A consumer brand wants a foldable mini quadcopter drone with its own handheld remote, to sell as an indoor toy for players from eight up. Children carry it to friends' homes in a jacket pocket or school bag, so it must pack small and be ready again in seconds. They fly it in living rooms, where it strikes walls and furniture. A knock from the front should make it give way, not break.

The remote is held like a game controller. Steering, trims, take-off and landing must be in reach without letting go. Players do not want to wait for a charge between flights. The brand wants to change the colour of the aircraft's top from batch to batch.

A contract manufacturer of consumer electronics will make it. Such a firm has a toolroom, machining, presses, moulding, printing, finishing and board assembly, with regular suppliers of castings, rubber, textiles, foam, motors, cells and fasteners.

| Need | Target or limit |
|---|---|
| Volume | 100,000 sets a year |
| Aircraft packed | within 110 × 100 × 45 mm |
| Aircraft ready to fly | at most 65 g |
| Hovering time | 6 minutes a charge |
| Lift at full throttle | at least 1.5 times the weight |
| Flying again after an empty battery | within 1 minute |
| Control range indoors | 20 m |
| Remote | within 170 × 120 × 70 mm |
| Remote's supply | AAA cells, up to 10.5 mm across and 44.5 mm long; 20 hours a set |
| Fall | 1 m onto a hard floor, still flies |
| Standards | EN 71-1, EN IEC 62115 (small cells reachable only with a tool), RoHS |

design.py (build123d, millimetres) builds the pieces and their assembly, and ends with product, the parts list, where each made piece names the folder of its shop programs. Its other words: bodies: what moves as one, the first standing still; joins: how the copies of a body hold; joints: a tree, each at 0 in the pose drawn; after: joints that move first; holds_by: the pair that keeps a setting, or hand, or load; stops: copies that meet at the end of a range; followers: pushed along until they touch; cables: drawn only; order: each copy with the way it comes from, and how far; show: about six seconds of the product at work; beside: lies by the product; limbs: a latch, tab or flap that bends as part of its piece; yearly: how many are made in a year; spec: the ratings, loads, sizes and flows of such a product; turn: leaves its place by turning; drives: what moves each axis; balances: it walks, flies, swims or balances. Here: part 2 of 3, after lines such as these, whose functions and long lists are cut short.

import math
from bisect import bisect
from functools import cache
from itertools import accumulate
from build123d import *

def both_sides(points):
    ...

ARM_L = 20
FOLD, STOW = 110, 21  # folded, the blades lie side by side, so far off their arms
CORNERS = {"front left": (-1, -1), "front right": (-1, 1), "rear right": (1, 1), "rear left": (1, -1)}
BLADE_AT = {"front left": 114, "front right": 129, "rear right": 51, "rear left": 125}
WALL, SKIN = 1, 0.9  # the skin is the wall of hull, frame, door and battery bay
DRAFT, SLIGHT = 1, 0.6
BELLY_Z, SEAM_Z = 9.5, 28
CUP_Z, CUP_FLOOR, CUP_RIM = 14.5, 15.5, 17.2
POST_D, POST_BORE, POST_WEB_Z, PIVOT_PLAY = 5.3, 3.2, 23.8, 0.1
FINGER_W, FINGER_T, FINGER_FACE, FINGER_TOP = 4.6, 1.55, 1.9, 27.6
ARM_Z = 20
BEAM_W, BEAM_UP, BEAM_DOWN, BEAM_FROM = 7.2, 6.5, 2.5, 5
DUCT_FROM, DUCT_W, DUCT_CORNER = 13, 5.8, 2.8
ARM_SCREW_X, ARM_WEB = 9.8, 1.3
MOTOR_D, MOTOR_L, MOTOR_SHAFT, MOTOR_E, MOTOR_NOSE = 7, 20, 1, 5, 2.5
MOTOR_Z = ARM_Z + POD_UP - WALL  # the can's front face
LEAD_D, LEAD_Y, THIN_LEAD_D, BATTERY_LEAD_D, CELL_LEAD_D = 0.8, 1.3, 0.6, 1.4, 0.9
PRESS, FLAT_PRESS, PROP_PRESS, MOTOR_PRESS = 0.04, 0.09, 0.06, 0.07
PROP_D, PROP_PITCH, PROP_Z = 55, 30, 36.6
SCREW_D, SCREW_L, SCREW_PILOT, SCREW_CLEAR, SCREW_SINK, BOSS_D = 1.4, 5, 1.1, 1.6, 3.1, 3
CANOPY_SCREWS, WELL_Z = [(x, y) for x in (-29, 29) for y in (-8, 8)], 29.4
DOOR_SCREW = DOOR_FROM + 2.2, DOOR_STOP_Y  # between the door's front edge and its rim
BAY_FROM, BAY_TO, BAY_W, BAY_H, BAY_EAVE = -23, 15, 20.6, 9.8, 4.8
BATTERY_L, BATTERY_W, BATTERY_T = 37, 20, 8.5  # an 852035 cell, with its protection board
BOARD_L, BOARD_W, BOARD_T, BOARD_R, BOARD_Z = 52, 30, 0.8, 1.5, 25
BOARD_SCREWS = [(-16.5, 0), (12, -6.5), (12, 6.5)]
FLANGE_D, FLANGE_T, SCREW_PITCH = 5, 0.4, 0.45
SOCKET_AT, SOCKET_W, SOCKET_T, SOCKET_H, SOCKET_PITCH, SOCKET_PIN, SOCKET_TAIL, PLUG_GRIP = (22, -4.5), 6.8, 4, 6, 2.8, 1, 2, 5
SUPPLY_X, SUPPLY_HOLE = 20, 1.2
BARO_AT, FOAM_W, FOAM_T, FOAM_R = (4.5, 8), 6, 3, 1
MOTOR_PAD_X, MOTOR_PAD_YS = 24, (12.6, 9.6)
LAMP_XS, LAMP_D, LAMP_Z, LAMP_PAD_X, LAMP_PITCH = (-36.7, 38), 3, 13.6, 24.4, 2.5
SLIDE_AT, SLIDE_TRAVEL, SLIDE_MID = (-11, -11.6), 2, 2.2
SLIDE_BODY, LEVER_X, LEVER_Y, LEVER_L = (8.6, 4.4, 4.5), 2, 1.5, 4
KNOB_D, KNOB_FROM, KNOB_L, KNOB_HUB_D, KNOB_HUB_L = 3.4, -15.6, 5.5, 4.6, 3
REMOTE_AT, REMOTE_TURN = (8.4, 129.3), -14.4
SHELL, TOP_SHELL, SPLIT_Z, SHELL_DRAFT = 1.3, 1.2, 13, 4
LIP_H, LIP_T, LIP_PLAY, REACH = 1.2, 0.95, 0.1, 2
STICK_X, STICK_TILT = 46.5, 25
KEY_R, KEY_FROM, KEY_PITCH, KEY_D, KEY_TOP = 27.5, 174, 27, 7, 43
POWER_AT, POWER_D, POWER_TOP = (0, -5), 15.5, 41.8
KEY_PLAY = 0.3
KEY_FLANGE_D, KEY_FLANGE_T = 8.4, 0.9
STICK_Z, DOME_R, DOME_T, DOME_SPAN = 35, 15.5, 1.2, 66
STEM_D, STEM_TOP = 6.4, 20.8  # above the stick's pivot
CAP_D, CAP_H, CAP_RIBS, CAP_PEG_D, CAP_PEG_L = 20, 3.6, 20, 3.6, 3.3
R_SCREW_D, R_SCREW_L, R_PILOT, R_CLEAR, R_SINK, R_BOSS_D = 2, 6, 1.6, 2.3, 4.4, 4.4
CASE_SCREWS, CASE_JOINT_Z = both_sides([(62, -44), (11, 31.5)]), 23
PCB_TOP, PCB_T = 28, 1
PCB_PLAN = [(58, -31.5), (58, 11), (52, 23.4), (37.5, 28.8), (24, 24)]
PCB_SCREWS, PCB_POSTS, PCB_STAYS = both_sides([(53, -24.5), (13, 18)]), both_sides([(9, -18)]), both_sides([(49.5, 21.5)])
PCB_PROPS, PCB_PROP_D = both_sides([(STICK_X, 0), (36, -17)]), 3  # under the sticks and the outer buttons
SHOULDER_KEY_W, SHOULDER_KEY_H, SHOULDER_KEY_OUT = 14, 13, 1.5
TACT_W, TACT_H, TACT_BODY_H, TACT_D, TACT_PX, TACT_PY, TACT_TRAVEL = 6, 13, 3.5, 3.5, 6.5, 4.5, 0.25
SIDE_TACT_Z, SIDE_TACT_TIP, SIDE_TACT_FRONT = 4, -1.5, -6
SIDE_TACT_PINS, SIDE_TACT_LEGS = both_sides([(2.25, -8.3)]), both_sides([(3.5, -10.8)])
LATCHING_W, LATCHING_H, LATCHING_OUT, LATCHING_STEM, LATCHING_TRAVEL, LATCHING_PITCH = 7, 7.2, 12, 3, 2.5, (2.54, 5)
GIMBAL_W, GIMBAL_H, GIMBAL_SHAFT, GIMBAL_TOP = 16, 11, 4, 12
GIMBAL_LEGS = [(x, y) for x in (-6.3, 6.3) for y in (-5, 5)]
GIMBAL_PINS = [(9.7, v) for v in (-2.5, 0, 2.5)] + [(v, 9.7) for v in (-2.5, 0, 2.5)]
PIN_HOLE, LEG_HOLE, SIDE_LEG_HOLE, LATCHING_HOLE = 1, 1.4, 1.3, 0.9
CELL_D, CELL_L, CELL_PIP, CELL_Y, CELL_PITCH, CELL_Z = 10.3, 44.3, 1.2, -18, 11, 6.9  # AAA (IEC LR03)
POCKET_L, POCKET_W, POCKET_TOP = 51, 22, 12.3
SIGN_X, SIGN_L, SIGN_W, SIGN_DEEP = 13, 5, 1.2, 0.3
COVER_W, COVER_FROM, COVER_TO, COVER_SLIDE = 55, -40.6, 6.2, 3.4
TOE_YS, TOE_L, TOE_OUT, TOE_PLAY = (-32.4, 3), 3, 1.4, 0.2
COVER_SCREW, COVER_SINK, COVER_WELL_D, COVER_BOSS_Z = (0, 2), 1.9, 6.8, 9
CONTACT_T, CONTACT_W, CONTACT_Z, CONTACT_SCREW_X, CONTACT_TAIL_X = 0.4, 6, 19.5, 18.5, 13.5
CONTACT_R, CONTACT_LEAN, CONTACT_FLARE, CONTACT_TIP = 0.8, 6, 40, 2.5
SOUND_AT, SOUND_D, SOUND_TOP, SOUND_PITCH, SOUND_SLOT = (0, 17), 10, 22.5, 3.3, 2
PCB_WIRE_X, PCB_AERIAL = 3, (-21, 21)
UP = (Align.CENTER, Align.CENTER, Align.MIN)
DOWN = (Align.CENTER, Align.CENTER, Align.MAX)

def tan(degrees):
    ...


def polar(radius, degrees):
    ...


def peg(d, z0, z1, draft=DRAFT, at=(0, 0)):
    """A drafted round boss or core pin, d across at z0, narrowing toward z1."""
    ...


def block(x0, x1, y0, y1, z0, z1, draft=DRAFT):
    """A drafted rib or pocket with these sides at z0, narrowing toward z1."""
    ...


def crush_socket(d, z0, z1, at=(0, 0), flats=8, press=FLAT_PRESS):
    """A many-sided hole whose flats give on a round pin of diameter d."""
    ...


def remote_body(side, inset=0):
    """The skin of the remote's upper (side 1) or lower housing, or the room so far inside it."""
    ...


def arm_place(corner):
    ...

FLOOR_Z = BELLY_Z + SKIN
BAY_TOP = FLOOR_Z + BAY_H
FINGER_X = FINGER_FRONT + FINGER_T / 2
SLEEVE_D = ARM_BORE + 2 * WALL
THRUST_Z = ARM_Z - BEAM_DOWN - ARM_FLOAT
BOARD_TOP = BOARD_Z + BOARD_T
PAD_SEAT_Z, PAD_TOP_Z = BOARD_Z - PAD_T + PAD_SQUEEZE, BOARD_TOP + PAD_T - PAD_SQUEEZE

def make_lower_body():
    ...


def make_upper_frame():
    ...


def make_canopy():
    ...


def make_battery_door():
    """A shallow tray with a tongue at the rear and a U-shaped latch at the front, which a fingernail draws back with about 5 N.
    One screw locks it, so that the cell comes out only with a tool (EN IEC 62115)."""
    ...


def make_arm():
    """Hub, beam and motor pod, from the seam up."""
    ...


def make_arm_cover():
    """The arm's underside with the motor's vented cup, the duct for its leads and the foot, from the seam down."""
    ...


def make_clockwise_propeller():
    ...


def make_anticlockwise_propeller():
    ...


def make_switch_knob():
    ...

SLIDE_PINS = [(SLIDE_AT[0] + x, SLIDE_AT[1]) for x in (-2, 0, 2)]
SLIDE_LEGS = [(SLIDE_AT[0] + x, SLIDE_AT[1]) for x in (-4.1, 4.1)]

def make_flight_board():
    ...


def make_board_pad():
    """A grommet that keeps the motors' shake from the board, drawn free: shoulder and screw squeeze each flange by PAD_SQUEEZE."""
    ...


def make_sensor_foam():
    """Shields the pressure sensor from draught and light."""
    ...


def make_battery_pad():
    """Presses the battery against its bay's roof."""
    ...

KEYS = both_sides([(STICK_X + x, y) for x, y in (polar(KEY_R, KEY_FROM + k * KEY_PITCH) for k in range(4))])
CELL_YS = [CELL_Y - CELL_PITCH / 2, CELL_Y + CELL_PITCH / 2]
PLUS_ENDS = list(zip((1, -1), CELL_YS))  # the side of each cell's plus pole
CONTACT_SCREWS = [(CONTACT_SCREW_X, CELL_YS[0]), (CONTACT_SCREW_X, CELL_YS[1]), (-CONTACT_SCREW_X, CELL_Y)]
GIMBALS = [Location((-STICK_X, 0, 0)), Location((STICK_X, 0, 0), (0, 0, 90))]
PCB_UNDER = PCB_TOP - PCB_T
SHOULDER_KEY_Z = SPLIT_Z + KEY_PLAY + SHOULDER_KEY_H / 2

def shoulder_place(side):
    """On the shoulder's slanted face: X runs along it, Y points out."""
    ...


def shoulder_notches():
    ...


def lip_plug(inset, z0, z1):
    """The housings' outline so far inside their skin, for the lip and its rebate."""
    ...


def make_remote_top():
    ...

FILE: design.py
def cell_pocket():
    """The cells' pocket. At each plus end two shoulders let only the pip reach its contact, and the roof bears the signs."""
    face, slot = CELL_L / 2 - CELL_PIP + 0.02, CONTACT_W / 2 + 0.25
    with BuildPart() as pocket:
        add(block(-POCKET_L / 2, POCKET_L / 2, CELL_Y - POCKET_W / 2, CELL_Y + POCKET_W / 2, SHELL - 0.1, POCKET_TOP))
        add(block(1 - CELL_L / 2, CELL_L / 2 - 1, CELL_Y - 0.7, CELL_Y + 0.7, POCKET_TOP, POCKET_TOP - 2.6), mode=Mode.SUBTRACT)
        for side, y in PLUS_ENDS:
            for y0, y1 in ((-CELL_PITCH / 2 - 0.5, -slot), (slot, CELL_PITCH / 2 - 0.7)):
                shoulder = block(face, POCKET_L, y0, y1, POCKET_TOP, CELL_Z - 3.5, SLIGHT)
                lead_in = shoulder.faces().sort_by(Axis.Z)[0].edges().sort_by(Axis.X)[0]
                add(shoulder.chamfer(1.5, None, [lead_in]).rotate(Axis.Z, 90 - 90 * side).translate((0, y, 0)), mode=Mode.SUBTRACT)
            with BuildSketch(Plane.XY.offset(POCKET_TOP)):
                with Locations((-SIGN_X, y), (SIGN_X, y)):
                    Rectangle(SIGN_W, SIGN_L)
                with Locations((side * SIGN_X, y)):
                    Rectangle(SIGN_L, SIGN_W)
            extrude(amount=SIGN_DEEP)
    return pocket.part


def cover_niche(grow):
    """The room in which the cover's screw well slides, grown by so much."""
    (x, y), half = COVER_SCREW, COVER_WELL_D / 2 + KEY_PLAY + grow
    return block(x - half, x + half, y - COVER_SLIDE - half, y + half + grow / 2, SHELL - 0.1, COVER_SINK + SHELL + grow)


def remote_hollows():
    """What is hollowed from below: the cover's opening with the notches for its toes, the cells' pocket and the screws' wells."""
    half = COVER_W / 2 + KEY_PLAY
    notches = [block(-half - TOE_OUT, half + TOE_OUT, y - COVER_SLIDE - TOE_L / 2 - 0.2, y - COVER_SLIDE + TOE_L / 2 + 0.2, SHELL, -1, -DRAFT) for y in TOE_YS]
    return [block(-half, half, COVER_FROM - 3, COVER_TO + 0.1, SHELL, -1, -DRAFT), *notches, cell_pocket(), cover_niche(0), *(peg(R_SINK, CASE_JOINT_Z - SHELL, -1, -SLIGHT, at) for at in CASE_SCREWS)]


def make_remote_bottom():
    half, y0, y1, roof = COVER_W / 2 + SHELL, CELL_Y - POCKET_W / 2 - SHELL, CELL_Y + POCKET_W / 2 + SHELL, POCKET_TOP + SHELL
    pillars = [(R_SINK + 2.8, CASE_JOINT_Z, at) for at in CASE_SCREWS] + [(PCB_PROP_D, PCB_UNDER, at) for at in PCB_PROPS]
    posts = [peg(d, z, -1, -SLIGHT, at) for d, z, at in pillars]
    side_wall = 2 * LIP_T + LIP_PLAY
    with BuildPart() as bottom:
        add(remote_body(-1))
        add(lip_plug(LIP_T + LIP_PLAY, SPLIT_Z, SPLIT_Z + LIP_H))
        add(remote_body(-1, side_wall).translate((0, 0, SHELL - side_wall)).cut(*posts), mode=Mode.SUBTRACT)
        add([peg(d, z, SPLIT_Z + LIP_H, -SLIGHT, at) for d, z, at in pillars])
        add(shoulder_notches(), mode=Mode.SUBTRACT)
        # the cells' pocket, with the contacts' bosses and the board's props on its roof
        add(block(-POCKET_L / 2 - SHELL, POCKET_L / 2 + SHELL, y0, y1, SHELL, roof))
        add(block(-half, half, y0 + 0.5, y1 - 0.5, SHELL, 2 * SHELL))
        add(cover_niche(SHELL))
        add(peg(R_BOSS_D, COVER_BOSS_Z, COVER_SINK + SHELL, -DRAFT, COVER_SCREW))
        add(peg(R_PILOT, COVER_BOSS_Z, 0, 0, COVER_SCREW), mode=Mode.SUBTRACT)
        add(remote_hollows(), mode=Mode.SUBTRACT)
        add([peg(R_BOSS_D + 0.2, roof, CONTACT_Z, at=at) for at in CONTACT_SCREWS])
        add([peg(R_PILOT, CONTACT_Z, roof - 0.8, 0, at) for at in CONTACT_SCREWS], mode=Mode.SUBTRACT)
        add([peg(3, roof, PCB_UNDER, at=at) for at in PCB_POSTS])
        with BuildSketch(Plane.XY.offset(POCKET_TOP)):
            with Locations(*both_sides([(CELL_L / 2 + 1.2, y) for y in CELL_YS])):
                Rectangle(3.6, CONTACT_W + 0.5)
        extrude(amount=SHELL, mode=Mode.SUBTRACT)
        # a tube that leads the buzzer's sound to three slots
        add(peg(SOUND_D + 2 * WALL, SOUND_TOP, SHELL, -SLIGHT, SOUND_AT))
        add(peg(SOUND_D, SOUND_TOP, SHELL, SLIGHT, SOUND_AT), mode=Mode.SUBTRACT)
        with BuildSketch():
            with Locations(SOUND_AT):
                with GridLocations(1, SOUND_PITCH, 1, 3):
                    Rectangle(SOUND_D, SOUND_SLOT)
                Circle(SOUND_D / 2 - 0.4, mode=Mode.INTERSECT)
        extrude(amount=SHELL, mode=Mode.SUBTRACT)
        add([peg(R_CLEAR, SPLIT_Z, CASE_JOINT_Z, 0, at) for at in CASE_SCREWS], mode=Mode.SUBTRACT)
    return bottom.part


def make_cell_cover():
    """Slides shut toward the front on four toes. One screw locks it, so that the cells come out only with a tool (EN IEC 62115)."""
    half, plate, toe = COVER_W / 2, SHELL - 0.05, SHELL + TOE_PLAY
    with BuildPart() as cover:
        add(block(-half, half, COVER_FROM, COVER_TO, plate, 0))
        chamfer(cover.faces().sort_by(Axis.Z)[0].edges().sort_by(Axis.Y)[0], 1)
        for y in TOE_YS:
            with BuildSketch(Plane.XZ.offset(-y)):
                Polygon((half - 1.3, plate), (half, plate), (half, toe), (half + TOE_OUT, toe), (half + TOE_OUT, toe + SHELL), (half - 1.3, toe + SHELL), align=None)
                mirror(about=Plane.YZ)
            extrude(amount=TOE_L / 2, both=True)
        add(peg(COVER_WELL_D, plate, COVER_SINK + SHELL, at=COVER_SCREW))
        add(peg(R_SINK, 0, COVER_SINK, at=COVER_SCREW), mode=Mode.SUBTRACT)
        add(peg(R_CLEAR, 0, COVER_SINK + SHELL, 0, COVER_SCREW), mode=Mode.SUBTRACT)
        with BuildSketch():  # thumb grip
            with Locations((0, COVER_FROM + 10)):
                with GridLocations(1, 3, 1, 3):
                    SlotOverall(16, 1.4)
        extrude(amount=0.3, mode=Mode.SUBTRACT)
    return cover.part


def make_stick_dome():
    """Round its pivot: the skirt that closes the collar's window, and the stem."""
    inner, r, socket = DOME_R - DOME_T, STEM_D / 2, GIMBAL_TOP - 3.5
    with BuildPart() as dome:
        with BuildSketch(Plane.XZ) as profile:
            Circle(DOME_R)
            Circle(inner, mode=Mode.SUBTRACT)
            with Locations((0, polar(DOME_R, DOME_SPAN)[0])):
                Rectangle(DOME_R, DOME_R, align=(Align.MIN, Align.MIN), mode=Mode.INTERSECT)
            Polygon((0, socket), (r - 0.1, socket), (r + 0.1, DOME_R - DOME_T / 2), (r - 0.1, STEM_TOP), (0, STEM_TOP), align=None)
            fillet(profile.vertices().sort_by_distance((r, DOME_R - 0.3, 0))[0], 2.5)
        revolve(axis=Axis.Z)
        add(crush_socket(GIMBAL_SHAFT, socket, GIMBAL_TOP), mode=Mode.SUBTRACT)  # the module's 4 mm shaft
        add(peg(GIMBAL_SHAFT + 0.6, socket, socket + 0.4, 45), mode=Mode.SUBTRACT)  # lead-in
        add(crush_socket(CAP_PEG_D, STEM_TOP, STEM_TOP - CAP_PEG_L - 0.2), mode=Mode.SUBTRACT)
        add(peg(CAP_PEG_D - 0.6, STEM_TOP, GIMBAL_TOP + 1.5, DRAFT), mode=Mode.SUBTRACT)
    return dome.part


def make_stick_cap():
    """A dished thumb pad with a ribbed rim, on a peg."""
    r, dish = CAP_D / 2, CAP_D / 3.6
    with BuildPart() as cap:
        with BuildSketch(Plane.XZ):
            with BuildLine():
                Polyline((2, CAP_H - 0.8), (0, CAP_H - 0.8), (0, -CAP_PEG_L), (CAP_PEG_D / 2 - 0.3, -CAP_PEG_L), (CAP_PEG_D / 2, 0.4 - CAP_PEG_L), (CAP_PEG_D / 2, 0), (STEM_D / 2, 0), (dish, 1.2), (r, 1.4), (r - 0.05, 2.3))
                RadiusArc((r - 0.05, 2.3), (dish, CAP_H), -7)
                TangentArc((2, CAP_H - 0.8), (dish, CAP_H), tangent=(1, 0))
            make_face()
        revolve(axis=Axis.Z)
        with BuildSketch(Plane.XZ):
            Polygon((dish + 0.8, CAP_H - 0.2), (r + 0.3, 2), (r + 0.3, CAP_H + 1), (dish + 0.8, CAP_H + 1), align=None)
        flute = extrude(amount=0.45, both=True, mode=Mode.PRIVATE)
        with PolarLocations(0, CAP_RIBS):
            add(flute, mode=Mode.SUBTRACT)
    return cap.part


def make_small_button():
    """From its plunger's top. The flange keeps it under the housing's face."""
    high, low = KEY_TOP - PCB_TOP - TACT_H, -2.8
    with BuildPart() as button:
        with BuildSketch(Plane.XZ):
            with BuildLine():
                Polyline((0.6, high), (0, high), (0, low), (KEY_FLANGE_D / 2, low), (KEY_FLANGE_D / 2, low + KEY_FLANGE_T), (KEY_D / 2, low + KEY_FLANGE_T), (KEY_D / 2 - 0.08, high - 0.9))
                TangentArc((0.6, high), (KEY_D / 2 - 0.08, high - 0.9), tangent=(1, 0))
            make_face()
        revolve(axis=Axis.Z)
        add(crush_socket(TACT_D, low, 0), mode=Mode.SUBTRACT)  # the switch's 3.5 mm plunger
        add(peg(TACT_D + 0.7, low, low + 0.5, 45), mode=Mode.SUBTRACT)  # lead-in
    return button.part


def make_power_button():
    """From its stem's top."""
    high, low = POWER_TOP - PCB_TOP - LATCHING_OUT, -3.6
    with BuildPart() as button:
        add(peg(POWER_D, low + 0.9, high))
        fillet(button.faces().sort_by(Axis.Z)[-1].edges(), 0.8)
        add(peg(POWER_D + 2, low, low + 0.9))
        add(peg(POWER_D - 2.4, low, high - 1.4), mode=Mode.SUBTRACT)
        add(peg(LATCHING_STEM + 3, high - 1.4, -2))
        Box(LATCHING_STEM - PRESS, LATCHING_STEM - PRESS, 2, align=DOWN, mode=Mode.SUBTRACT)  # the switch's 3 mm square stem
    return button.part


def make_shoulder_button():
    """Z points out of the housing's face, Y down."""
    back, socket = -3.7, (0, SHOULDER_KEY_Z - PCB_UNDER + SIDE_TACT_Z)
    with BuildPart() as button:
        with BuildSketch(Plane.XY.offset(back)):
            RectangleRounded(SHOULDER_KEY_W, SHOULDER_KEY_H, 1.5)
        extrude(amount=SHOULDER_KEY_OUT - back, taper=DRAFT)
        fillet(button.faces().sort_by(Axis.Z)[-1].edges(), 1)
        with BuildSketch(Plane.XY.offset(back)):
            RectangleRounded(SHOULDER_KEY_W + 2.6, SHOULDER_KEY_H - 4, 1)
        extrude(amount=1.15)
        with BuildSketch(Plane.XY.offset(back)):
            RectangleRounded(SHOULDER_KEY_W - 2.4, SHOULDER_KEY_H - 2.4, 0.6)
        extrude(amount=SHOULDER_KEY_OUT - 1.3 - back, taper=DRAFT, mode=Mode.SUBTRACT)
        add(peg(TACT_D + 2.3, SHOULDER_KEY_OUT - 1.2, back, at=socket))
        add(crush_socket(TACT_D, back, SIDE_TACT_TIP, socket), mode=Mode.SUBTRACT)  # the switch's 3.5 mm plunger
        add(peg(TACT_D - 0.8, back, SHOULDER_KEY_OUT - 1.3, at=socket), mode=Mode.SUBTRACT)
    return button.part


def spots(place, points):
    return [tuple((place * Pos(*p)).position)[:2] for p in points]


TACT_PINS = [(x * TACT_PX / 2, y * TACT_PY / 2) for y in (1, -1) for x in (-1, 1)]
LATCHING_PINS = [(x * LATCHING_PITCH[0], y * LATCHING_PITCH[1] / 2) for y in (-1, 1) for x in (-1, 0, 1)]
PCB_WIRE_PADS = [(PCB_WIRE_X, y) for y in CELL_YS]


def make_remote_board():
    pins = [p for at in KEYS for p in spots(Pos(*at), TACT_PINS)] + PCB_WIRE_PADS + [PCB_AERIAL]
    pins += [p for place in GIMBALS for p in spots(place, GIMBAL_PINS)] + [p for side in (-1, 1) for p in spots(shoulder_place(side), SIDE_TACT_PINS)]
    legs = [p for place in GIMBALS for p in spots(place, GIMBAL_LEGS)]
    side_legs = [p for side in (-1, 1) for p in spots(shoulder_place(side), SIDE_TACT_LEGS)]
    with BuildPart() as board:
        with BuildSketch():
            Polygon(*both_sides(PCB_PLAN), align=None)
            for d, places in ((R_CLEAR, PCB_SCREWS), (PIN_HOLE, pins), (LEG_HOLE, legs), (SIDE_LEG_HOLE, side_legs), (LATCHING_HOLE, spots(Pos(*POWER_AT), LATCHING_PINS))):
                with Locations(*places):
                    Circle(d / 2, mode=Mode.SUBTRACT)
        extrude(amount=PCB_T)
    return board.part


def contact_leaf():
    """The contact's corner points on its middle line, in the remote's X and Z: knee, nose and tip. The nose's outside touches the cell."""
    mid_r, out = CONTACT_R + CONTACT_T / 2, CONTACT_FLARE - CONTACT_LEAN
    lift = mid_r * tan(CONTACT_FLARE / 2)
    centre = Vector(CELL_L / 2 + CONTACT_R + CONTACT_T, CELL_Z)
    nose = centre + Vector(*polar(mid_r, 180 - CONTACT_LEAN)) + Vector(*polar(lift, 270 - CONTACT_LEAN))
    foot_z = CONTACT_Z + CONTACT_T / 2
    return Vector(nose.X + (foot_z - nose.Y) * tan(CONTACT_LEAN), foot_z), nose, nose + Vector(*polar(CONTACT_TIP, 270 + out))


def contact(ys, tail_x):
    """A foot with a screw hole, and a spring leaf for each cell, as it sits with the cell in."""
    knee, nose, tip = contact_leaf()
    with BuildPart() as part:
        for y in ys:
            with BuildSketch(Plane.XZ.offset(-y)):
                with BuildLine():
                    FilletPolyline((tail_x, knee.Y), knee, nose, tip, radius=CONTACT_R + CONTACT_T / 2)
                trace(line_width=CONTACT_T)
            extrude(amount=CONTACT_W / 2, both=True)
        with BuildSketch(Plane.XY.offset(CONTACT_Z)):
            with Locations((CONTACT_SCREW_X, 0)):
                Rectangle(CONTACT_W, max(ys) - min(ys) + CONTACT_W)
        extrude(amount=CONTACT_T)
        add(peg(R_CLEAR, CONTACT_Z - 1, CONTACT_Z + 1, 0, (CONTACT_SCREW_X, 0)), mode=Mode.SUBTRACT)
    return part.part


def make_cell_contact():
    return contact([0], CONTACT_TAIL_X)


def make_bridge_contact():
    return contact([-CELL_PITCH / 2, CELL_PITCH / 2], CONTACT_SCREW_X - CONTACT_W / 2)


# ---------------------------------------------------------------- bought


def tapping_screw(d, length):
    head, high = 1.9 * d, 0.83 * d
    with BuildPart() as screw:
        with BuildSketch(Plane.XZ):
            Polygon((0, -length), (0.1 * d, -length), (d / 2, 0.8 * d - length), (d / 2, 0), (head / 2, 0), (head / 2, 0.58 * high), (0.35 * head, high), (0, high), align=None)
        revolve(axis=Axis.Z)
        with Locations((0, 0, high)):
            for turn in (0, 90):
                Box(d, 0.22 * d, high, rotation=(0, 0, turn), mode=Mode.SUBTRACT)
    return screw.part


def make_small_screw():
    return tapping_screw(SCREW_D, SCREW_L)


def make_flange_screw():
    with BuildPart() as screw:
        add(tapping_screw(SCREW_D, SCREW_L))
        Cylinder(FLANGE_D / 2, FLANGE_T, align=UP)
    return screw.part


def make_remote_screw():
    return tapping_screw(R_SCREW_D, R_SCREW_L)


def make_motor():
    with BuildPart() as can:
        Cylinder(MOTOR_D / 2, MOTOR_L, align=DOWN)
        fillet(can.edges().group_by(Axis.Z)[-1], 0.4)
        Cylinder(MOTOR_NOSE / 2, 0.5, align=UP)
        with Locations((0, 0, -MOTOR_L)):
            Cylinder(MOTOR_D / 2 - 0.5, 0.8, mode=Mode.SUBTRACT)
        with Locations((0, 0, 0.5)):
            Hole(MOTOR_SHAFT / 2 + 0.03, MOTOR_L - 2.45)
    return can.part


def make_motor_shaft():
    with BuildPart() as shaft:
        with Locations((0, 0, MOTOR_E)):
            Cylinder(MOTOR_SHAFT / 2, MOTOR_E + MOTOR_L - 3, align=DOWN)
        chamfer(shaft.edges().group_by(Axis.Z)[-1], 0.1)
    return shaft.part


def make_battery():
    with BuildPart() as battery:
        Box(BATTERY_L, BATTERY_W, BATTERY_T, align=DOWN)
        fillet(battery.edges(), 1.2)
    return battery.part


def keyed_plan(width, length):
    """The outline of a BT2.0 battery connector: two cut corners key it."""
    with BuildSketch() as plan:
        Rectangle(width, length)
        chamfer(plan.vertices().group_by(Axis.Y)[0], width / 4)
    return plan.sketch


def make_battery_socket():
    """Two round pins in a shroud, with solder tails for the flying lead."""
    with BuildPart() as socket:
        extrude(keyed_plan(SOCKET_T, SOCKET_W), -SOCKET_H)
        extrude(keyed_plan(2.8, 5.6).translate((0, 0, -1.5)), -SOCKET_H, mode=Mode.SUBTRACT)
        with Locations((0, 0, SOCKET_TAIL)):
            with GridLocations(1, SOCKET_PITCH, 1, 2):
                Cylinder(SOCKET_PIN / 2, SOCKET_H + SOCKET_TAIL - 1, align=DOWN)
    return socket.part


def make_battery_plug():
    with BuildPart() as plug:
        extrude(keyed_plan(2.8, 5.6).translate((0, 0, -1.5)), 1.5 - SOCKET_H)
        extrude(keyed_plan(SOCKET_T, SOCKET_W).translate((0, 0, -SOCKET_H)), -PLUG_GRIP)
        with GridLocations(1, SOCKET_PITCH, 1, 2):
            Cylinder((SOCKET_PIN - PRESS / 2) / 2, SOCKET_H - 0.5, align=DOWN, mode=Mode.SUBTRACT)
    return plug.part


def make_lamp():
    with BuildPart() as lamp:
        Cylinder(LAMP_D / 2, 3.66, align=UP)
        with Locations((0, 0, 3.66)):
            Sphere(LAMP_D / 2)
        Cylinder(1.9, 1, align=UP)
        with GridLocations(LAMP_PITCH, 1, 2, 1):
            Box(0.5, 0.5, 4, align=DOWN)
    return lamp.part


def make_slide_switch():
    length, width, height = SLIDE_BODY
    with BuildPart() as switch:
        with Locations(Location((0, 0, SLIDE_MID), (90, 0, 0))):
            Box(length - 0.4, width - 0.4, height)
            with Locations((0, 0, 0.4)):
                Box(length, width, height - 0.8)  # steel frame
            with Locations((0, 0, height / 2)):
                Box(LEVER_X + SLIDE_TRAVEL + 0.2, LEVER_Y + 0.2, 2, mode=Mode.SUBTRACT)
        with Locations(*[(x - SLIDE_AT[0], 0, -1.2) for x, _ in SLIDE_PINS]):
            Box(0.6, 0.4, 4)
        with Locations(*[(x - SLIDE_AT[0], 0, -1) for x, _ in SLIDE_LEGS]):
            Box(0.3, 1.1, 4)
    return switch.part


def make_slide_lever():
    with BuildPart() as lever:
        with Locations(Location((-SLIDE_TRAVEL / 2, 0, SLIDE_MID), (90, 0, 0))):
            with Locations((0, 0, SLIDE_BODY[2] / 2 - 0.95)):
                Box(LEVER_X, LEVER_Y, LEVER_L + 0.95, align=UP)
    return lever.part


def make_push_switch():
    with BuildPart() as switch:
        Box(TACT_W, TACT_W, TACT_BODY_H, align=UP)
        with Locations((0, 0, TACT_BODY_H)):
            Cylinder(TACT_D / 2 + 0.05, 2.6, mode=Mode.SUBTRACT)
        with Locations(*[(x, y, 1.3) for x, y in TACT_PINS]):
            Box(0.6, 0.7, 4.8, align=DOWN)
    return switch.part


def make_push_plunger():
    with BuildPart() as plunger:
        with Locations((0, 0, TACT_H)):
            Cylinder(TACT_D / 2, TACT_H - TACT_BODY_H + 1.3 - TACT_TRAVEL, align=DOWN)
        chamfer(plunger.edges().group_by(Axis.Z)[-1], 0.15)
    return plunger.part


def make_side_switch():
    """A right-angle push switch under the board, in its shoulder's frame."""
    with BuildPart() as switch:
        with Locations((0, SIDE_TACT_FRONT, 0)):
            Box(7.4, TACT_BODY_H, SIDE_TACT_Z + TACT_W / 2, align=(Align.CENTER, Align.MAX, Align.MAX))
            with Locations((0, 0, -SIDE_TACT_Z)):
                Cylinder(TACT_D / 2 + 0.05, 2.6, rotation=(90, 0, 0), mode=Mode.SUBTRACT)
        with Locations((0, SIDE_TACT_FRONT - TACT_BODY_H, 0)):
            Box(7.4, 2, 1, align=(Align.CENTER, Align.MAX, Align.MAX))
        with Locations(*SIDE_TACT_PINS):
            Box(0.7, 0.3, 3, align=UP)
        with Locations(*SIDE_TACT_LEGS):
            Box(0.4, 1, 3, align=UP)
    return switch.part


def make_side_plunger():
    with BuildPart() as plunger:
        with BuildSketch(Plane.XZ.offset(-SIDE_TACT_TIP)):
            with Locations((0, -SIDE_TACT_Z)):
                Circle(TACT_D / 2)
        extrude(amount=SIDE_TACT_TIP - SIDE_TACT_FRONT + 1.3 - TACT_TRAVEL)
    return plunger.part


def make_power_switch():
    with BuildPart() as switch:
        Box(LATCHING_W, LATCHING_W, LATCHING_H, align=UP)
        chamfer(switch.faces().sort_by(Axis.Z)[-1].edges(), 0.3)
        with Locations((0, 0, LATCHING_H)):
            Box(LATCHING_STEM + 0.2, LATCHING_STEM + 0.2, 3, mode=Mode.SUBTRACT)
        with Locations((0, 0, LATCHING_H - 0.7)):
            Box(LATCHING_STEM + 1.2, LATCHING_STEM + 1.2, LATCHING_TRAVEL + 1.1, align=DOWN, mode=Mode.SUBTRACT)
        with Locations(*LATCHING_PINS):
            Box(0.6, 0.3, 3.5, align=DOWN)
    return switch.part


def make_power_stem():
    with BuildPart() as stem:
        with Locations((0, 0, LATCHING_H - 1.75)):
            Box(LATCHING_STEM + 1, LATCHING_STEM + 1, 1, align=UP)
            Box(LATCHING_STEM, LATCHING_STEM, LATCHING_OUT - LATCHING_H + 1.75, align=UP)
        chamfer(stem.faces().sort_by(Axis.Z)[-1].edges(), 0.3)
    return stem.part


def make_stick_module():
    """The gimbal's steel frame with its two potentiometers."""
    pivot = STICK_Z - PCB_TOP
    with BuildPart() as module:
        Box(GIMBAL_W, GIMBAL_W, GIMBAL_H, align=UP)
        chamfer(module.edges().filter_by(Axis.Z), 1.2)
        for turn in (0, 90):
            add(block(GIMBAL_W / 2, GIMBAL_W / 2 + 3.2, -4.8, 4.8, 0, GIMBAL_H - 1, 0).rotate(Axis.Z, turn))
        with Locations((0, 0, 1)):
            Box(GIMBAL_W - 2, GIMBAL_W - 2, GIMBAL_H, align=UP, mode=Mode.SUBTRACT)
        with Locations((0, 0, pivot)):
            Cylinder(1.05, GIMBAL_W - 0.6, rotation=(0, 90, 0), mode=Mode.SUBTRACT)
        with Locations(*GIMBAL_PINS):
            Box(0.5, 0.5, 3.2, align=DOWN)
        with Locations(*GIMBAL_LEGS):
            Box(0.5, 1.1, 3.2, align=DOWN)
    return module.part


def make_stick_yoke():
    """The gimbal's ring: it rocks about X in the frame, and carries the shaft's pin along Y."""
    with BuildPart() as yoke:
        Cylinder(1, GIMBAL_W - 0.7, rotation=(0, 90, 0))
        Box(10, 7, 3)
        Box(8, GIMBAL_SHAFT + 0.1, 3, mode=Mode.SUBTRACT)
        Cylinder(0.75, 7, rotation=(90, 0, 0), mode=Mode.SUBTRACT)
    return yoke.part


def make_stick_shaft():
    with BuildPart() as shaft:
        Sphere(GIMBAL_SHAFT / 2)
        Cylinder(GIMBAL_SHAFT / 2, GIMBAL_TOP, align=UP)
        Cylinder(0.7, 7, rotation=(90, 0, 0))
    return shaft.part


def make_cell():
    with BuildPart() as cell:
        Cylinder(CELL_D / 2, CELL_L - CELL_PIP, align=UP)
        chamfer(cell.edges().filter_by(GeomType.CIRCLE), 0.4)
        Cylinder(1.85, CELL_L, align=UP)
    return cell.part


# ---------------------------------------------------------------- assembly

REMOTE = Location((*REMOTE_AT, 0), (0, 0, REMOTE_TURN))
PCB = REMOTE * Pos(0, 0, PCB_TOP)
FLIP = Rot(180, 0, 0)
BATTERY_X = (BAY_FROM + BAY_TO) / 2
CONNECTOR = Location(Plane((*SOCKET_AT, FLOOR_Z + SOCKET_T / 2), x_dir=(0, 0, 1), z_dir=(0, -1, 0)))  # mated, it lies across the door behind the cell
CLOCKWISE = [c for c, (sx, sy) in CORNERS.items() if sx == sy]
ANTICLOCKWISE = [c for c in CORNERS if c not in CLOCKWISE]
SIDES = {"left": -1, "right": 1}
STICK_PIVOTS = [REMOTE * place * Pos(0, 0, STICK_Z) for place in GIMBALS]


def motor_place(corner, z=MOTOR_Z):
    return arm_place(corner) * Pos(ARM_L, 0, z)


def propeller_place(corner):
    return Location(motor_place(corner, PROP_Z).position, (0, 0, BLADE_AT[corner]))


if __name__ == "__main__":
    arm, arm_cover, motor, motor_shaft = make_arm(), make_arm_cover(), make_motor(), make_motor_shaft()
    clockwise, anticlockwise = make_clockwise_propeller(), make_anticlockwise_propeller()
    small_screw, flange_screw, remote_screw, board_pad, lamp = make_small_screw(), make_flange_screw(), make_remote_screw(), make_board_pad(), make_lamp()
    stick_module, stick_yoke, stick_shaft = make_stick_module(), make_stick_yoke(), make_stick_shaft()
    stick_dome, stick_cap = make_stick_dome(), make_stick_cap()
    push_switch, push_plunger, small_button = make_push_switch(), make_push_plunger(), make_small_button()
    side_switch, side_plunger, shoulder_button = make_side_switch(), make_side_plunger(), make_shoulder_button()
    cell, cell_contact = make_cell(), make_cell_contact()
    assembly = Compound(children=[
        Location() * make_lower_body(),  # Lower body-1
        Location() * make_upper_frame(),  # Upper frame-1
        Location() * make_canopy(),  # Canopy-1
        Location() * make_battery_door(),  # Battery door-1
        *[arm_place(c) * Pos(0, 0, ARM_Z) * arm for c in CORNERS],  # Arm
        *[arm_place(c) * Pos(0, 0, ARM_Z) * arm_cover for c in CORNERS],  # Arm cover
        *[motor_place(c) * motor for c in CORNERS],  # Motor
        *[motor_place(c) * motor_shaft for c in CORNERS],  # Motor shaft
        *[propeller_place(c) * clockwise for c in CLOCKWISE],  # Clockwise propeller
        *[propeller_place(c) * anticlockwise for c in ANTICLOCKWISE],  # Anticlockwise propeller
        *[arm_place(c) * Pos(ARM_SCREW_X, 0, ARM_Z - ARM_WEB) * FLIP * small_screw for c in CORNERS],  # Small screw
        *[arm_place(c) * Pos(0, 0, POST_WEB_Z - WALL) * FLIP * small_screw for c in CORNERS],  # Small screw
        *[Pos(*at, WELL_Z - WALL) * FLIP * small_screw for at in CANOPY_SCREWS],  # Small screw
        Pos(*DOOR_SCREW, BELLY_Z) * FLIP * small_screw,  # Small screw-13
        *[Pos(*at, PAD_TOP_Z) * flange_screw for at in BOARD_SCREWS],  # Flange screw
        *[Pos(*at, BOARD_Z) * board_pad for at in BOARD_SCREWS],  # Board pad
        Pos(0, 0, BOARD_Z) * make_flight_board(),  # Flight board-1
        Pos(*BARO_AT, BOARD_TOP) * make_sensor_foam(),  # Sensor foam-1
        Pos(*SLIDE_AT, BOARD_TOP) * make_slide_switch(),  # Slide switch-1
        Pos(SLIDE_AT[0] + SLIDE_TRAVEL, SLIDE_AT[1], BOARD_TOP) * make_slide_lever(),  # Slide lever-1
        Location((SLIDE_AT[0] + SLIDE_TRAVEL / 2, KNOB_FROM, SEAM_Z), (90, 0, 0)) * make_switch_knob(),  # Switch knob-1
        CONNECTOR * make_battery_socket(),  # Battery socket-1
        CONNECTOR * make_battery_plug(),  # Battery plug-1
        Pos(BATTERY_X, 0, BAY_TOP) * make_battery(),  # Battery-1
        Pos(BATTERY_X, 0, FLOOR_Z) * make_battery_pad(),  # Battery pad-1
        Location((LAMP_XS[0], 0, LAMP_Z + 1), (0, 0, 90)) * FLIP * lamp,  # Nose lamp-1
        Location((LAMP_XS[1], 0, LAMP_Z + 1), (0, 0, 90)) * FLIP * lamp,  # Tail lamp-1
        REMOTE * make_remote_top(),  # Remote top-1
        REMOTE * make_remote_bottom(),  # Remote bottom-1
        REMOTE * make_cell_cover(),  # Cell cover-1
        REMOTE * Pos(0, 0, PCB_UNDER) * make_remote_board(),  # Remote board-1
        *[PCB * place * stick_module for place in GIMBALS],  # Stick module
        *[gimbal * stick_yoke for gimbal in STICK_PIVOTS],  # Stick yoke
        *[gimbal * stick_shaft for gimbal in STICK_PIVOTS],  # Stick shaft
        *[gimbal * stick_dome for gimbal in STICK_PIVOTS],  # Stick dome
        *[gimbal * Pos(0, 0, STEM_TOP) * stick_cap for gimbal in STICK_PIVOTS],  # Stick cap
        *[PCB * Pos(*at) * push_switch for at in KEYS],  # Push switch
        *[PCB * Pos(*at) * push_plunger for at in KEYS],  # Push plunger
        *[PCB * Pos(*at, TACT_H) * small_button for at in KEYS],  # Small button
        PCB * Pos(*POWER_AT) * make_power_switch(),  # Power switch-1
        PCB * Pos(*POWER_AT) * make_power_stem(),  # Power stem-1
        PCB * Pos(*POWER_AT, LATCHING_OUT) * make_power_button(),  # Power button-1
        *[REMOTE * shoulder_place(s) * Pos(0, 0, PCB_UNDER) * side_switch for s in SIDES.values()],  # Side switch
        *[REMOTE * shoulder_place(s) * Pos(0, 0, PCB_UNDER) * side_plunger for s in SIDES.values()],  # Side plunger
        *[REMOTE * shoulder_place(s) * Location((0, 0, SHOULDER_KEY_Z), (-90, 0, 0)) * shoulder_button for s in SIDES.values()],  # Shoulder button
        *[REMOTE * Pos(0, y) * cell_contact for y in CELL_YS],  # Cell contact
        REMOTE * Location((0, CELL_Y, 0), (0, 0, 180)) * make_bridge_contact(),  # Bridge contact-1
        *[REMOTE * Location((-s * CELL_L / 2, y, CELL_Z), (0, s * 90, 0)) * cell for s, y in PLUS_ENDS],  # Cell
        *[REMOTE * Pos(*at, CONTACT_Z + CONTACT_T) * remote_screw for at in CONTACT_SCREWS],  # Remote screw
        *[REMOTE * Pos(*at, PCB_UNDER) * FLIP * remote_screw for at in PCB_SCREWS],  # Remote screw
        *[REMOTE * Pos(*at, CASE_JOINT_Z - SHELL) * FLIP * remote_screw for at in CASE_SCREWS],  # Remote screw
        REMOTE * Pos(*COVER_SCREW, COVER_SINK) * FLIP * remote_screw,  # Remote screw-12
    ])


# ---------------------------------------------------------------- product

ABOVE, BELOW = [0, 0, 1], [0, 0, -1]
NUMBER = {c: k for k, c in enumerate(CORNERS, 1)}
PROPELLER = {c: f"{name} propeller-{k}" for name, corners in (("Clockwise", CLOCKWISE), ("Anticlockwise", ANTICLOCKWISE)) for k, c in enumerate(corners, 1)}
MOTOR = "coreless motor 7 x 20, shaft 1, 3.7 V, 48000 rpm, leads 80 mm"
SLIDE = "slide switch SPDT, 8.6 x 4.4, 2 mm travel, lever 4, right angle"
GIMBAL = "two-axis thumb stick module 16 x 16, two 10k potentiometers, spring centred"
TACT = "tactile switch 6 x 6 x 13, through-hole, 1.6 N"
SIDE_TACT = "tactile switch 6 x 6, right angle, through-hole, 1.6 N"
LATCHING = "PCB latching push switch 7 x 7, self-locking"
BLACK, GREY = "#26272a plastic", "#6d7379 plastic"


def point(place, *at):
    return [round(v, 3) for v in (place * Pos(*at)).position]


def way(place, *along):
    return [round(b - a, 4) for a, b in zip(place.position, (place * Pos(*along)).position)]


def copies(name, first, last):
    return [f"{name}-{k}" for k in range(first, last + 1)]


def made(name, material, finish, **more):
    return {name: {"folder": name.lower().replace(" ", "_"), "material": material, "finish": finish, **more}}


def bought(name, what, material, finish, grams):
    return {name: {"bought": what, "material": material, "finish": finish, "grams": grams}}


def along_arm(corner):
    """The turn that lays a propeller along its arm, so that it clears the canopy as the arm folds."""
    return round((arm_place(corner).orientation.Z - BLADE_AT[corner] + 90) % 180 - 90)

def motor_lead(corner, k):
    """From the can's rear up the duct, past the arm's screw, and round the sleeve on the side away from the fold, behind the shroud.
    Folding winds 8 mm more onto the sleeve, which a loop in the hull gives. The end comes down on its pad from above."""
    (sx, sy), place, (pad_x, pad_y) = CORNERS[corner], arm_place(corner), (MOTOR_PAD_X, MOTOR_PAD_YS[k])
    rear, y, z, wrap, bend = MOTOR_Z - MOTOR_L + 0.4, (2 * k - 1) * LEAD_Y, ARM_Z + 1.3 + 0.9 * k, SLEEVE_D / 2 + 0.55, 2.45
    on_sleeve = lambda turn: ((*polar(wrap, -turn), z), (*polar(1, -turn - 90), 0))
    in_arm = [((ARM_L, y, rear), BELOW), ((ARM_L - bend, y, rear - bend), (-1, 0, 0)), ((ARM_L - 2 * bend, y, rear), ABOVE), ((DUCT_FROM + 2 - k / 4, k - LEAD_Y, z - bend), ABOVE),
              ((DUCT_FROM + 2 - k / 4 - bend, k / 2 - 1.6, z), (-1, -0.2, 0)), ((ARM_SCREW_X + 0.6, -1.97, z), (-1, 0, 0)), ((BEAM_FROM, -1.95, z), (-1, 0, 0)), on_sleeve(42), on_sleeve(70)]
    in_neck = [on_sleeve(100), ((-FINGER_X - 0.5, -FINGER_W / 2 - 0.95, z), (-1, 0.1, 0))]
    through = [[body, point(place, x, sx * sy * y, z), way(place, u, sx * sy * v, w)] for body, run in ((f"{corner} arm", in_arm), ("frame", in_neck)) for (x, y, z), (u, v, w) in run]
    in_hull = [((31 + k, 11.5, z - 0.5), (0, -1, -0.3)), ((31 + k, 8, 17.5), BELOW), ((30 + k, 11, 14.3), (-0.4, 1, 0)), ((28 + k / 2, pad_y + 3 + k, 18.5), ABOVE), ((27.6, pad_y + 3.4 + k, BOARD_TOP - 0.5), ABOVE),
               ((pad_x + 1.8, pad_y + 1.7, BOARD_TOP + 2.5), (-1, -1, 0)), ((pad_x, pad_y, BOARD_TOP), BELOW)]
    through += [["frame", [sx * x, sy * y, z], [sx * u, sy * v, w]] for (x, y, z), (u, v, w) in in_hull]
    return {"d": LEAD_D, "finish": (("red", "blue") if corner in CLOCKWISE else ("white", "black"))[k] + " plastic", "through": through}


def wire(d, colour, *stations, place=Location()):
    return {"d": d, "finish": f"{colour} plastic", "through": [["frame", point(place, *at), way(place, *along)] for at, along in stations]}


def battery_lead(side, colour):
    """From the protection board over the connector and down into the plug."""
    x, y, z = point(CONNECTOR, 0, side * SOCKET_PITCH / 2, -SOCKET_H - PLUG_GRIP)
    bend, start, loop_y = 3 * BATTERY_LEAD_D, x - SOCKET_AT[0], y + 0.4
    return wire(BATTERY_LEAD_D, colour, ((BATTERY_X + BATTERY_L / 2, -4 - start, FLOOR_Z + 3.8), (1, 0, 0)), ((x - 1, -1.2 - start, z + 4.3), (0.4, 0.8, 0.5)), ((x, loop_y, z + 2 * bend), (0, 1, 0)),
                ((x, loop_y + bend, z + bend), BELOW), ((x, loop_y, z), (0, -1, 0)), ((x, y, z), (0, -1, 0)))


def flying_lead(side, colour):
    """From the socket in a loop through the tail to the board: 50 mm, so that the socket comes 30 mm out of the belly with the cell."""
    x, y, z = point(CONNECTOR, 0, side * SOCKET_PITCH / 2, SOCKET_TAIL)
    bend, pad_y = 3 * BATTERY_LEAD_D, side * SOCKET_PITCH / 2
    loop_x, loop_y, loop_z, loop_r = 30, pad_y / 2 - 2, BOARD_Z - bend + 0.7 + pad_y / 2, 5 + pad_y / 2
    return wire(BATTERY_LEAD_D, colour, ((x, y, z), (0, -1, 0)), ((x, y - bend, z + bend), ABOVE), ((x + bend, y - bend + 0.7, loop_z), (1, 0.35, 0)),
                ((loop_x + loop_r, loop_y, loop_z), (0, 1, 0)), ((loop_x, loop_y + loop_r, loop_z), (-1, 0, 0)), ((SUPPLY_X + bend, pad_y + 1, BOARD_Z - bend), (-1, -0.25, 0)), ((SUPPLY_X, pad_y, BOARD_Z), ABOVE))


def lamp_lead(lamp_x, pad, colour):
    """Up past the board's end, and down on its pad."""
    (x, y), out = pad, math.copysign(1, lamp_x)
    return wire(THIN_LEAD_D, colour, ((lamp_x, y, LAMP_Z + 5), ABOVE), ((lamp_x - 2 * out, y, BOARD_TOP), (-out / 2, 0, 1)), ((x + 3 * out, y, BOARD_TOP + 2.5), (-out, 0, 0)), ((x, y, BOARD_TOP), BELOW))


def cell_lead(k, colour):
    """From a contact's tail in a service loop to the board: 100 mm, so that the open housings lie side by side for soldering."""
    y, low, high = CELL_YS[k], POCKET_TOP + 4, PCB_UNDER - 4
    reach, lane = -18 - 10 * k, 1.5 * k - 2
    return wire(CELL_LEAD_D, colour, ((CONTACT_TAIL_X + 1, y, CONTACT_Z + CONTACT_T + CELL_LEAD_D / 2), (-1, 0, 0)), ((3 * k, y + 5, low + 1), (0, 1, 0)), ((-8, lane, low), (-1, 0, 0)), ((reach, lane, low), (-1, 0, 0)),
                ((reach - 3.4, lane, (low + high) / 2), ABOVE), ((reach, lane, high), (1, 0, 0)), ((-6, lane, high - 1), (1, 0, 0)), ((PCB_WIRE_X - 3 + 3 * k, y + 5, high - 1), (0, -1, 0)), ((PCB_WIRE_X, y, PCB_UNDER), ABOVE), place=REMOTE)


def pressed(name, at, axis, travel):
    return {"name": name, "type": "slide", "on": "frame", "moves": name, "at": at, "axis": axis, "range": [0, travel]}


def folds(end, angle):
    return {f"{end} {side} fold": angle for side in SIDES}


def spun(turns):
    return {f"{c} rotor": along_arm(c) + 360 * turns * (-1 if c in CLOCKWISE else 1) for c in CORNERS}


product = {
    "name": "Folding mini quadcopter with remote",
    "yearly": 100000,
    "pieces": {
        **made("Lower body", "ABS", BLACK), **made("Upper frame", "ABS", BLACK), **made("Canopy", "ABS", "#e3b71c plastic"), **made("Battery door", "ABS", BLACK),
        **made("Arm", "ABS", BLACK), **made("Arm cover", "ABS", BLACK), **made("Clockwise propeller", "PP", BLACK), **made("Anticlockwise propeller", "PP", BLACK),
        **made("Switch knob", "ABS", "#a8975a plastic"), **made("Flight board", "FR4", "green"), **made("Board pad", "silicone", "black rubber"),
        **made("Sensor foam", "foam", "dark grey foam"), **made("Battery pad", "foam", "black foam"),
        **made("Remote top", "ABS", BLACK), **made("Remote bottom", "ABS", BLACK), **made("Cell cover", "ABS", BLACK), **made("Remote board", "FR4", "green"),
        **made("Stick dome", "ABS", GREY), **made("Stick cap", "ABS", GREY), **made("Small button", "ABS", GREY), **made("Power button", "ABS", GREY), **made("Shoulder button", "ABS", BLACK),
        **made("Cell contact", "phosphor bronze", "nickel", flexible=True), **made("Bridge contact", "phosphor bronze", "nickel", flexible=True),
        **bought("Motor", MOTOR, "steel, nickel plated", "nickel", 3.31), **bought("Motor shaft", MOTOR, "stainless steel", "steel", 0.18),
        **bought("Battery", "lithium polymer pouch cell 852035, 3.7 V, 430 mAh, 25 C, protection board with its own thermistor, two leads", "foil pouch, lithium polymer", "silver foil", 11.1),
        **bought("Battery socket", "BT2.0 socket, 2 poles, 1 mm pins, 9 A, on a flying lead", "PA6", "white plastic", 0.2), **bought("Battery plug", "BT2.0 plug, 2 poles, 9 A, keyed", "PA6", "white plastic", 0.2),
        **bought("Slide switch", SLIDE, "zinc steel", "zinc steel", 0.37), **bought("Slide lever", SLIDE, "pom", "black plastic", 0.04),
        "Nose lamp": {"bought": "LED 3", "finish": "clear"}, "Tail lamp": {"bought": "LED 3", "finish": "red plastic"},
        **bought("Stick module", GIMBAL, "steel, acetal", "zinc steel", 4), **bought("Stick yoke", GIMBAL, "pom", "black plastic", 0.2), **bought("Stick shaft", GIMBAL, "pom", "black plastic", 0.2),
        **bought("Push switch", TACT, "pa6", "black plastic", 0.25), **bought("Push plunger", TACT, "pom", "black plastic", 0.14),
        **bought("Side switch", SIDE_TACT, "pa6", "black plastic", 0.4), **bought("Side plunger", SIDE_TACT, "pom", "black plastic", 0.07),
        **bought("Power switch", LATCHING, "pa66", "black plastic", 0.62), **bought("Power stem", LATCHING, "pom", "white plastic", 0.08),
        "Cell": {"bought": "CELL AAA", "grams": 11.5}, "Small screw": {"bought": f"TAPPING {SCREW_D}x{SCREW_L}"}, "Remote screw": {"bought": f"TAPPING {R_SCREW_D}x{R_SCREW_L}"},
        "Flange screw": {"bought": f"flanged pan-head tapping screw {SCREW_D} x {SCREW_L}, flange {FLANGE_D}", "material": "steel", "finish": "zinc steel", "grams": 0.14,
                         "threads": [{"male": True, "d": SCREW_D, "pitch": -SCREW_PITCH, "from": [0, 0, 0], "to": [0, 0, -SCREW_L]}]},
    },
    "bodies": {
        "frame": ["Lower body-1"],
        **{f"{c} arm": [f"Arm-{k}", f"Arm cover-{k}", f"Motor-{k}", f"Small screw-{k}"] for c, k in NUMBER.items()},
        **{f"{c} rotor": [f"Motor shaft-{k}", PROPELLER[c]] for c, k in NUMBER.items()},
        "power slide": ["Slide lever-1", "Switch knob-1"],
        **{f"{side} yoke": [f"Stick yoke-{k}"] for k, side in enumerate(SIDES, 1)},
        **{f"{side} stick": [f"Stick shaft-{k}", f"Stick dome-{k}", f"Stick cap-{k}"] for k, side in enumerate(SIDES, 1)},
        **{f"button {k}": [f"Push plunger-{k}", f"Small button-{k}"] for k in range(1, 9)},
        **{f"{side} shoulder button": [f"Side plunger-{k}", f"Shoulder button-{k}"] for k, side in enumerate(SIDES, 1)},
        "power button": ["Power stem-1", "Power button-1"],
    },
    # The battery plug grips by its sprung contacts and is pulled out for each charge
    # The foams are self-adhesive, and the lamps are held by hot melt.
    "joins": [
        *([f"Motor-{k}", f"Arm-{k}", "press"] for k in NUMBER.values()), *([PROPELLER[c], f"Motor shaft-{k}", "press"] for c, k in NUMBER.items()),
        ["Switch knob-1", "Slide lever-1", "press"], ["Nose lamp-1", "Lower body-1", "glue"], ["Tail lamp-1", "Lower body-1", "glue"],
        ["Slide switch-1", "Flight board-1", "solder"], ["Battery plug-1", "Battery socket-1", "press"],
        ["Sensor foam-1", "Flight board-1", "glue"], ["Battery pad-1", "Battery door-1", "glue"], ["Battery door-1", "Lower body-1", "snap"],
        *([name, "Remote board-1", "solder"] for name in [*copies("Stick module", 1, 2), *copies("Push switch", 1, 8), *copies("Side switch", 1, 2), "Power switch-1"]),
        *([f"{a}-{k}", f"{b}-{k}", "press"] for a, b in (("Stick dome", "Stick shaft"), ("Stick cap", "Stick dome"), ("Shoulder button", "Side plunger")) for k in (1, 2)),
        *([f"Small button-{k}", f"Push plunger-{k}", "press"] for k in range(1, 9)), ["Power button-1", "Power stem-1", "press"],
        *([name, "Flight board-1", "snap"] for name in copies("Board pad", 1, 3)),
    ],
    "joints": [
        *({"name": f"{c} fold", "type": "hinge", "on": "frame", "moves": f"{c} arm", "at": point(arm_place(c), 0, 0, ARM_Z), "axis": ABOVE if c in CLOCKWISE else BELOW, "range": [0, FOLD],
           "after": {f"{c} rotor": along_arm(c)}, "holds_by": ["Lower body-1", f"Arm-{k}"]} for c, k in NUMBER.items()),
        *({"name": f"{c} rotor", "type": "hinge", "on": f"{c} arm", "moves": f"{c} rotor", "at": point(motor_place(c), 0, 0, 0), "axis": ABOVE} for c in CORNERS),
        pressed("power slide", [*SLIDE_AT, SEAM_Z], [-1, 0, 0], SLIDE_TRAVEL),
        *({"name": name, "type": "hinge", "on": on, "moves": moves, "at": point(pivot, 0, 0, 0), "axis": way(pivot, *axis), "range": [-STICK_TILT, STICK_TILT], "holds_by": "hand"}
          for side, pivot, (outer, inner) in zip(SIDES, STICK_PIVOTS, (("climb stick", "yaw stick"), ("roll stick", "pitch stick")))
          for name, on, moves, axis in ((outer, "frame", f"{side} yoke", (1, 0, 0)), (inner, f"{side} yoke", f"{side} stick", (0, 1, 0)))),
        *(pressed(f"button {k}", point(PCB, *at, TACT_H), BELOW, TACT_TRAVEL) for k, at in enumerate(KEYS, 1)),
        *(pressed(f"{side} shoulder button", point(REMOTE * shoulder_place(s), 0, SIDE_TACT_TIP, PCB_UNDER - SIDE_TACT_Z), way(REMOTE * shoulder_place(s), 0, -1, 0), TACT_TRAVEL) for side, s in SIDES.items()),
        pressed("power button", point(PCB, *POWER_AT, LATCHING_OUT), BELOW, LATCHING_TRAVEL),
    ],
    "stops": [{"joint": f"{c} fold", "at": at, "between": [f"Arm cover-{k}", "Lower body-1"]} for c, k in NUMBER.items() for at in (0, FOLD)],
    "limbs": [
        {"name": f"{c} detent", "of": "Lower body-1", "at": point(arm_place(c), -FINGER_X, 0, CUP_FLOOR), "axis": way(arm_place(c), 0, -1, 0), "range": [-1, 5],
         "box": [[a + s * half for a, half in zip(point(arm_place(c), -FINGER_X, 0, 0), (2.5, 2))] + [z] for s, z in ((-1, THRUST_Z + 0.1), (1, FINGER_TOP + 0.1))]} for c in CORNERS
    ],
    "followers": [{"joint": f"{c} detent", "between": [f"{c} detent", f"Arm-{k}"], "toward": -1} for c, k in NUMBER.items()],
    # Direct drive, 0.74 mN m an ampere and 0.8 ohm. Hover: 15.4 g a rotor at 17,500 rpm, 0.85 mN m and 1.15 A, with 1 W of heat that the propeller's air takes through the pod.
    # Full throttle on the loaded cell's 3.2 V: 24 g at 22,000 rpm and 1.8 A. The peak is the 2 A of a fresh cell; a blocked motor would draw 4.6 A, and is cut off.
    "drives": [{"joint": f"{c} rotor", "by": [f"Motor-{k}", f"Motor shaft-{k}"], "rated": 0.001, "peak": 0.0015, "speed": 132000} for c, k in NUMBER.items()],
    "balances": True,
    "beside": ["Remote bottom-1"],
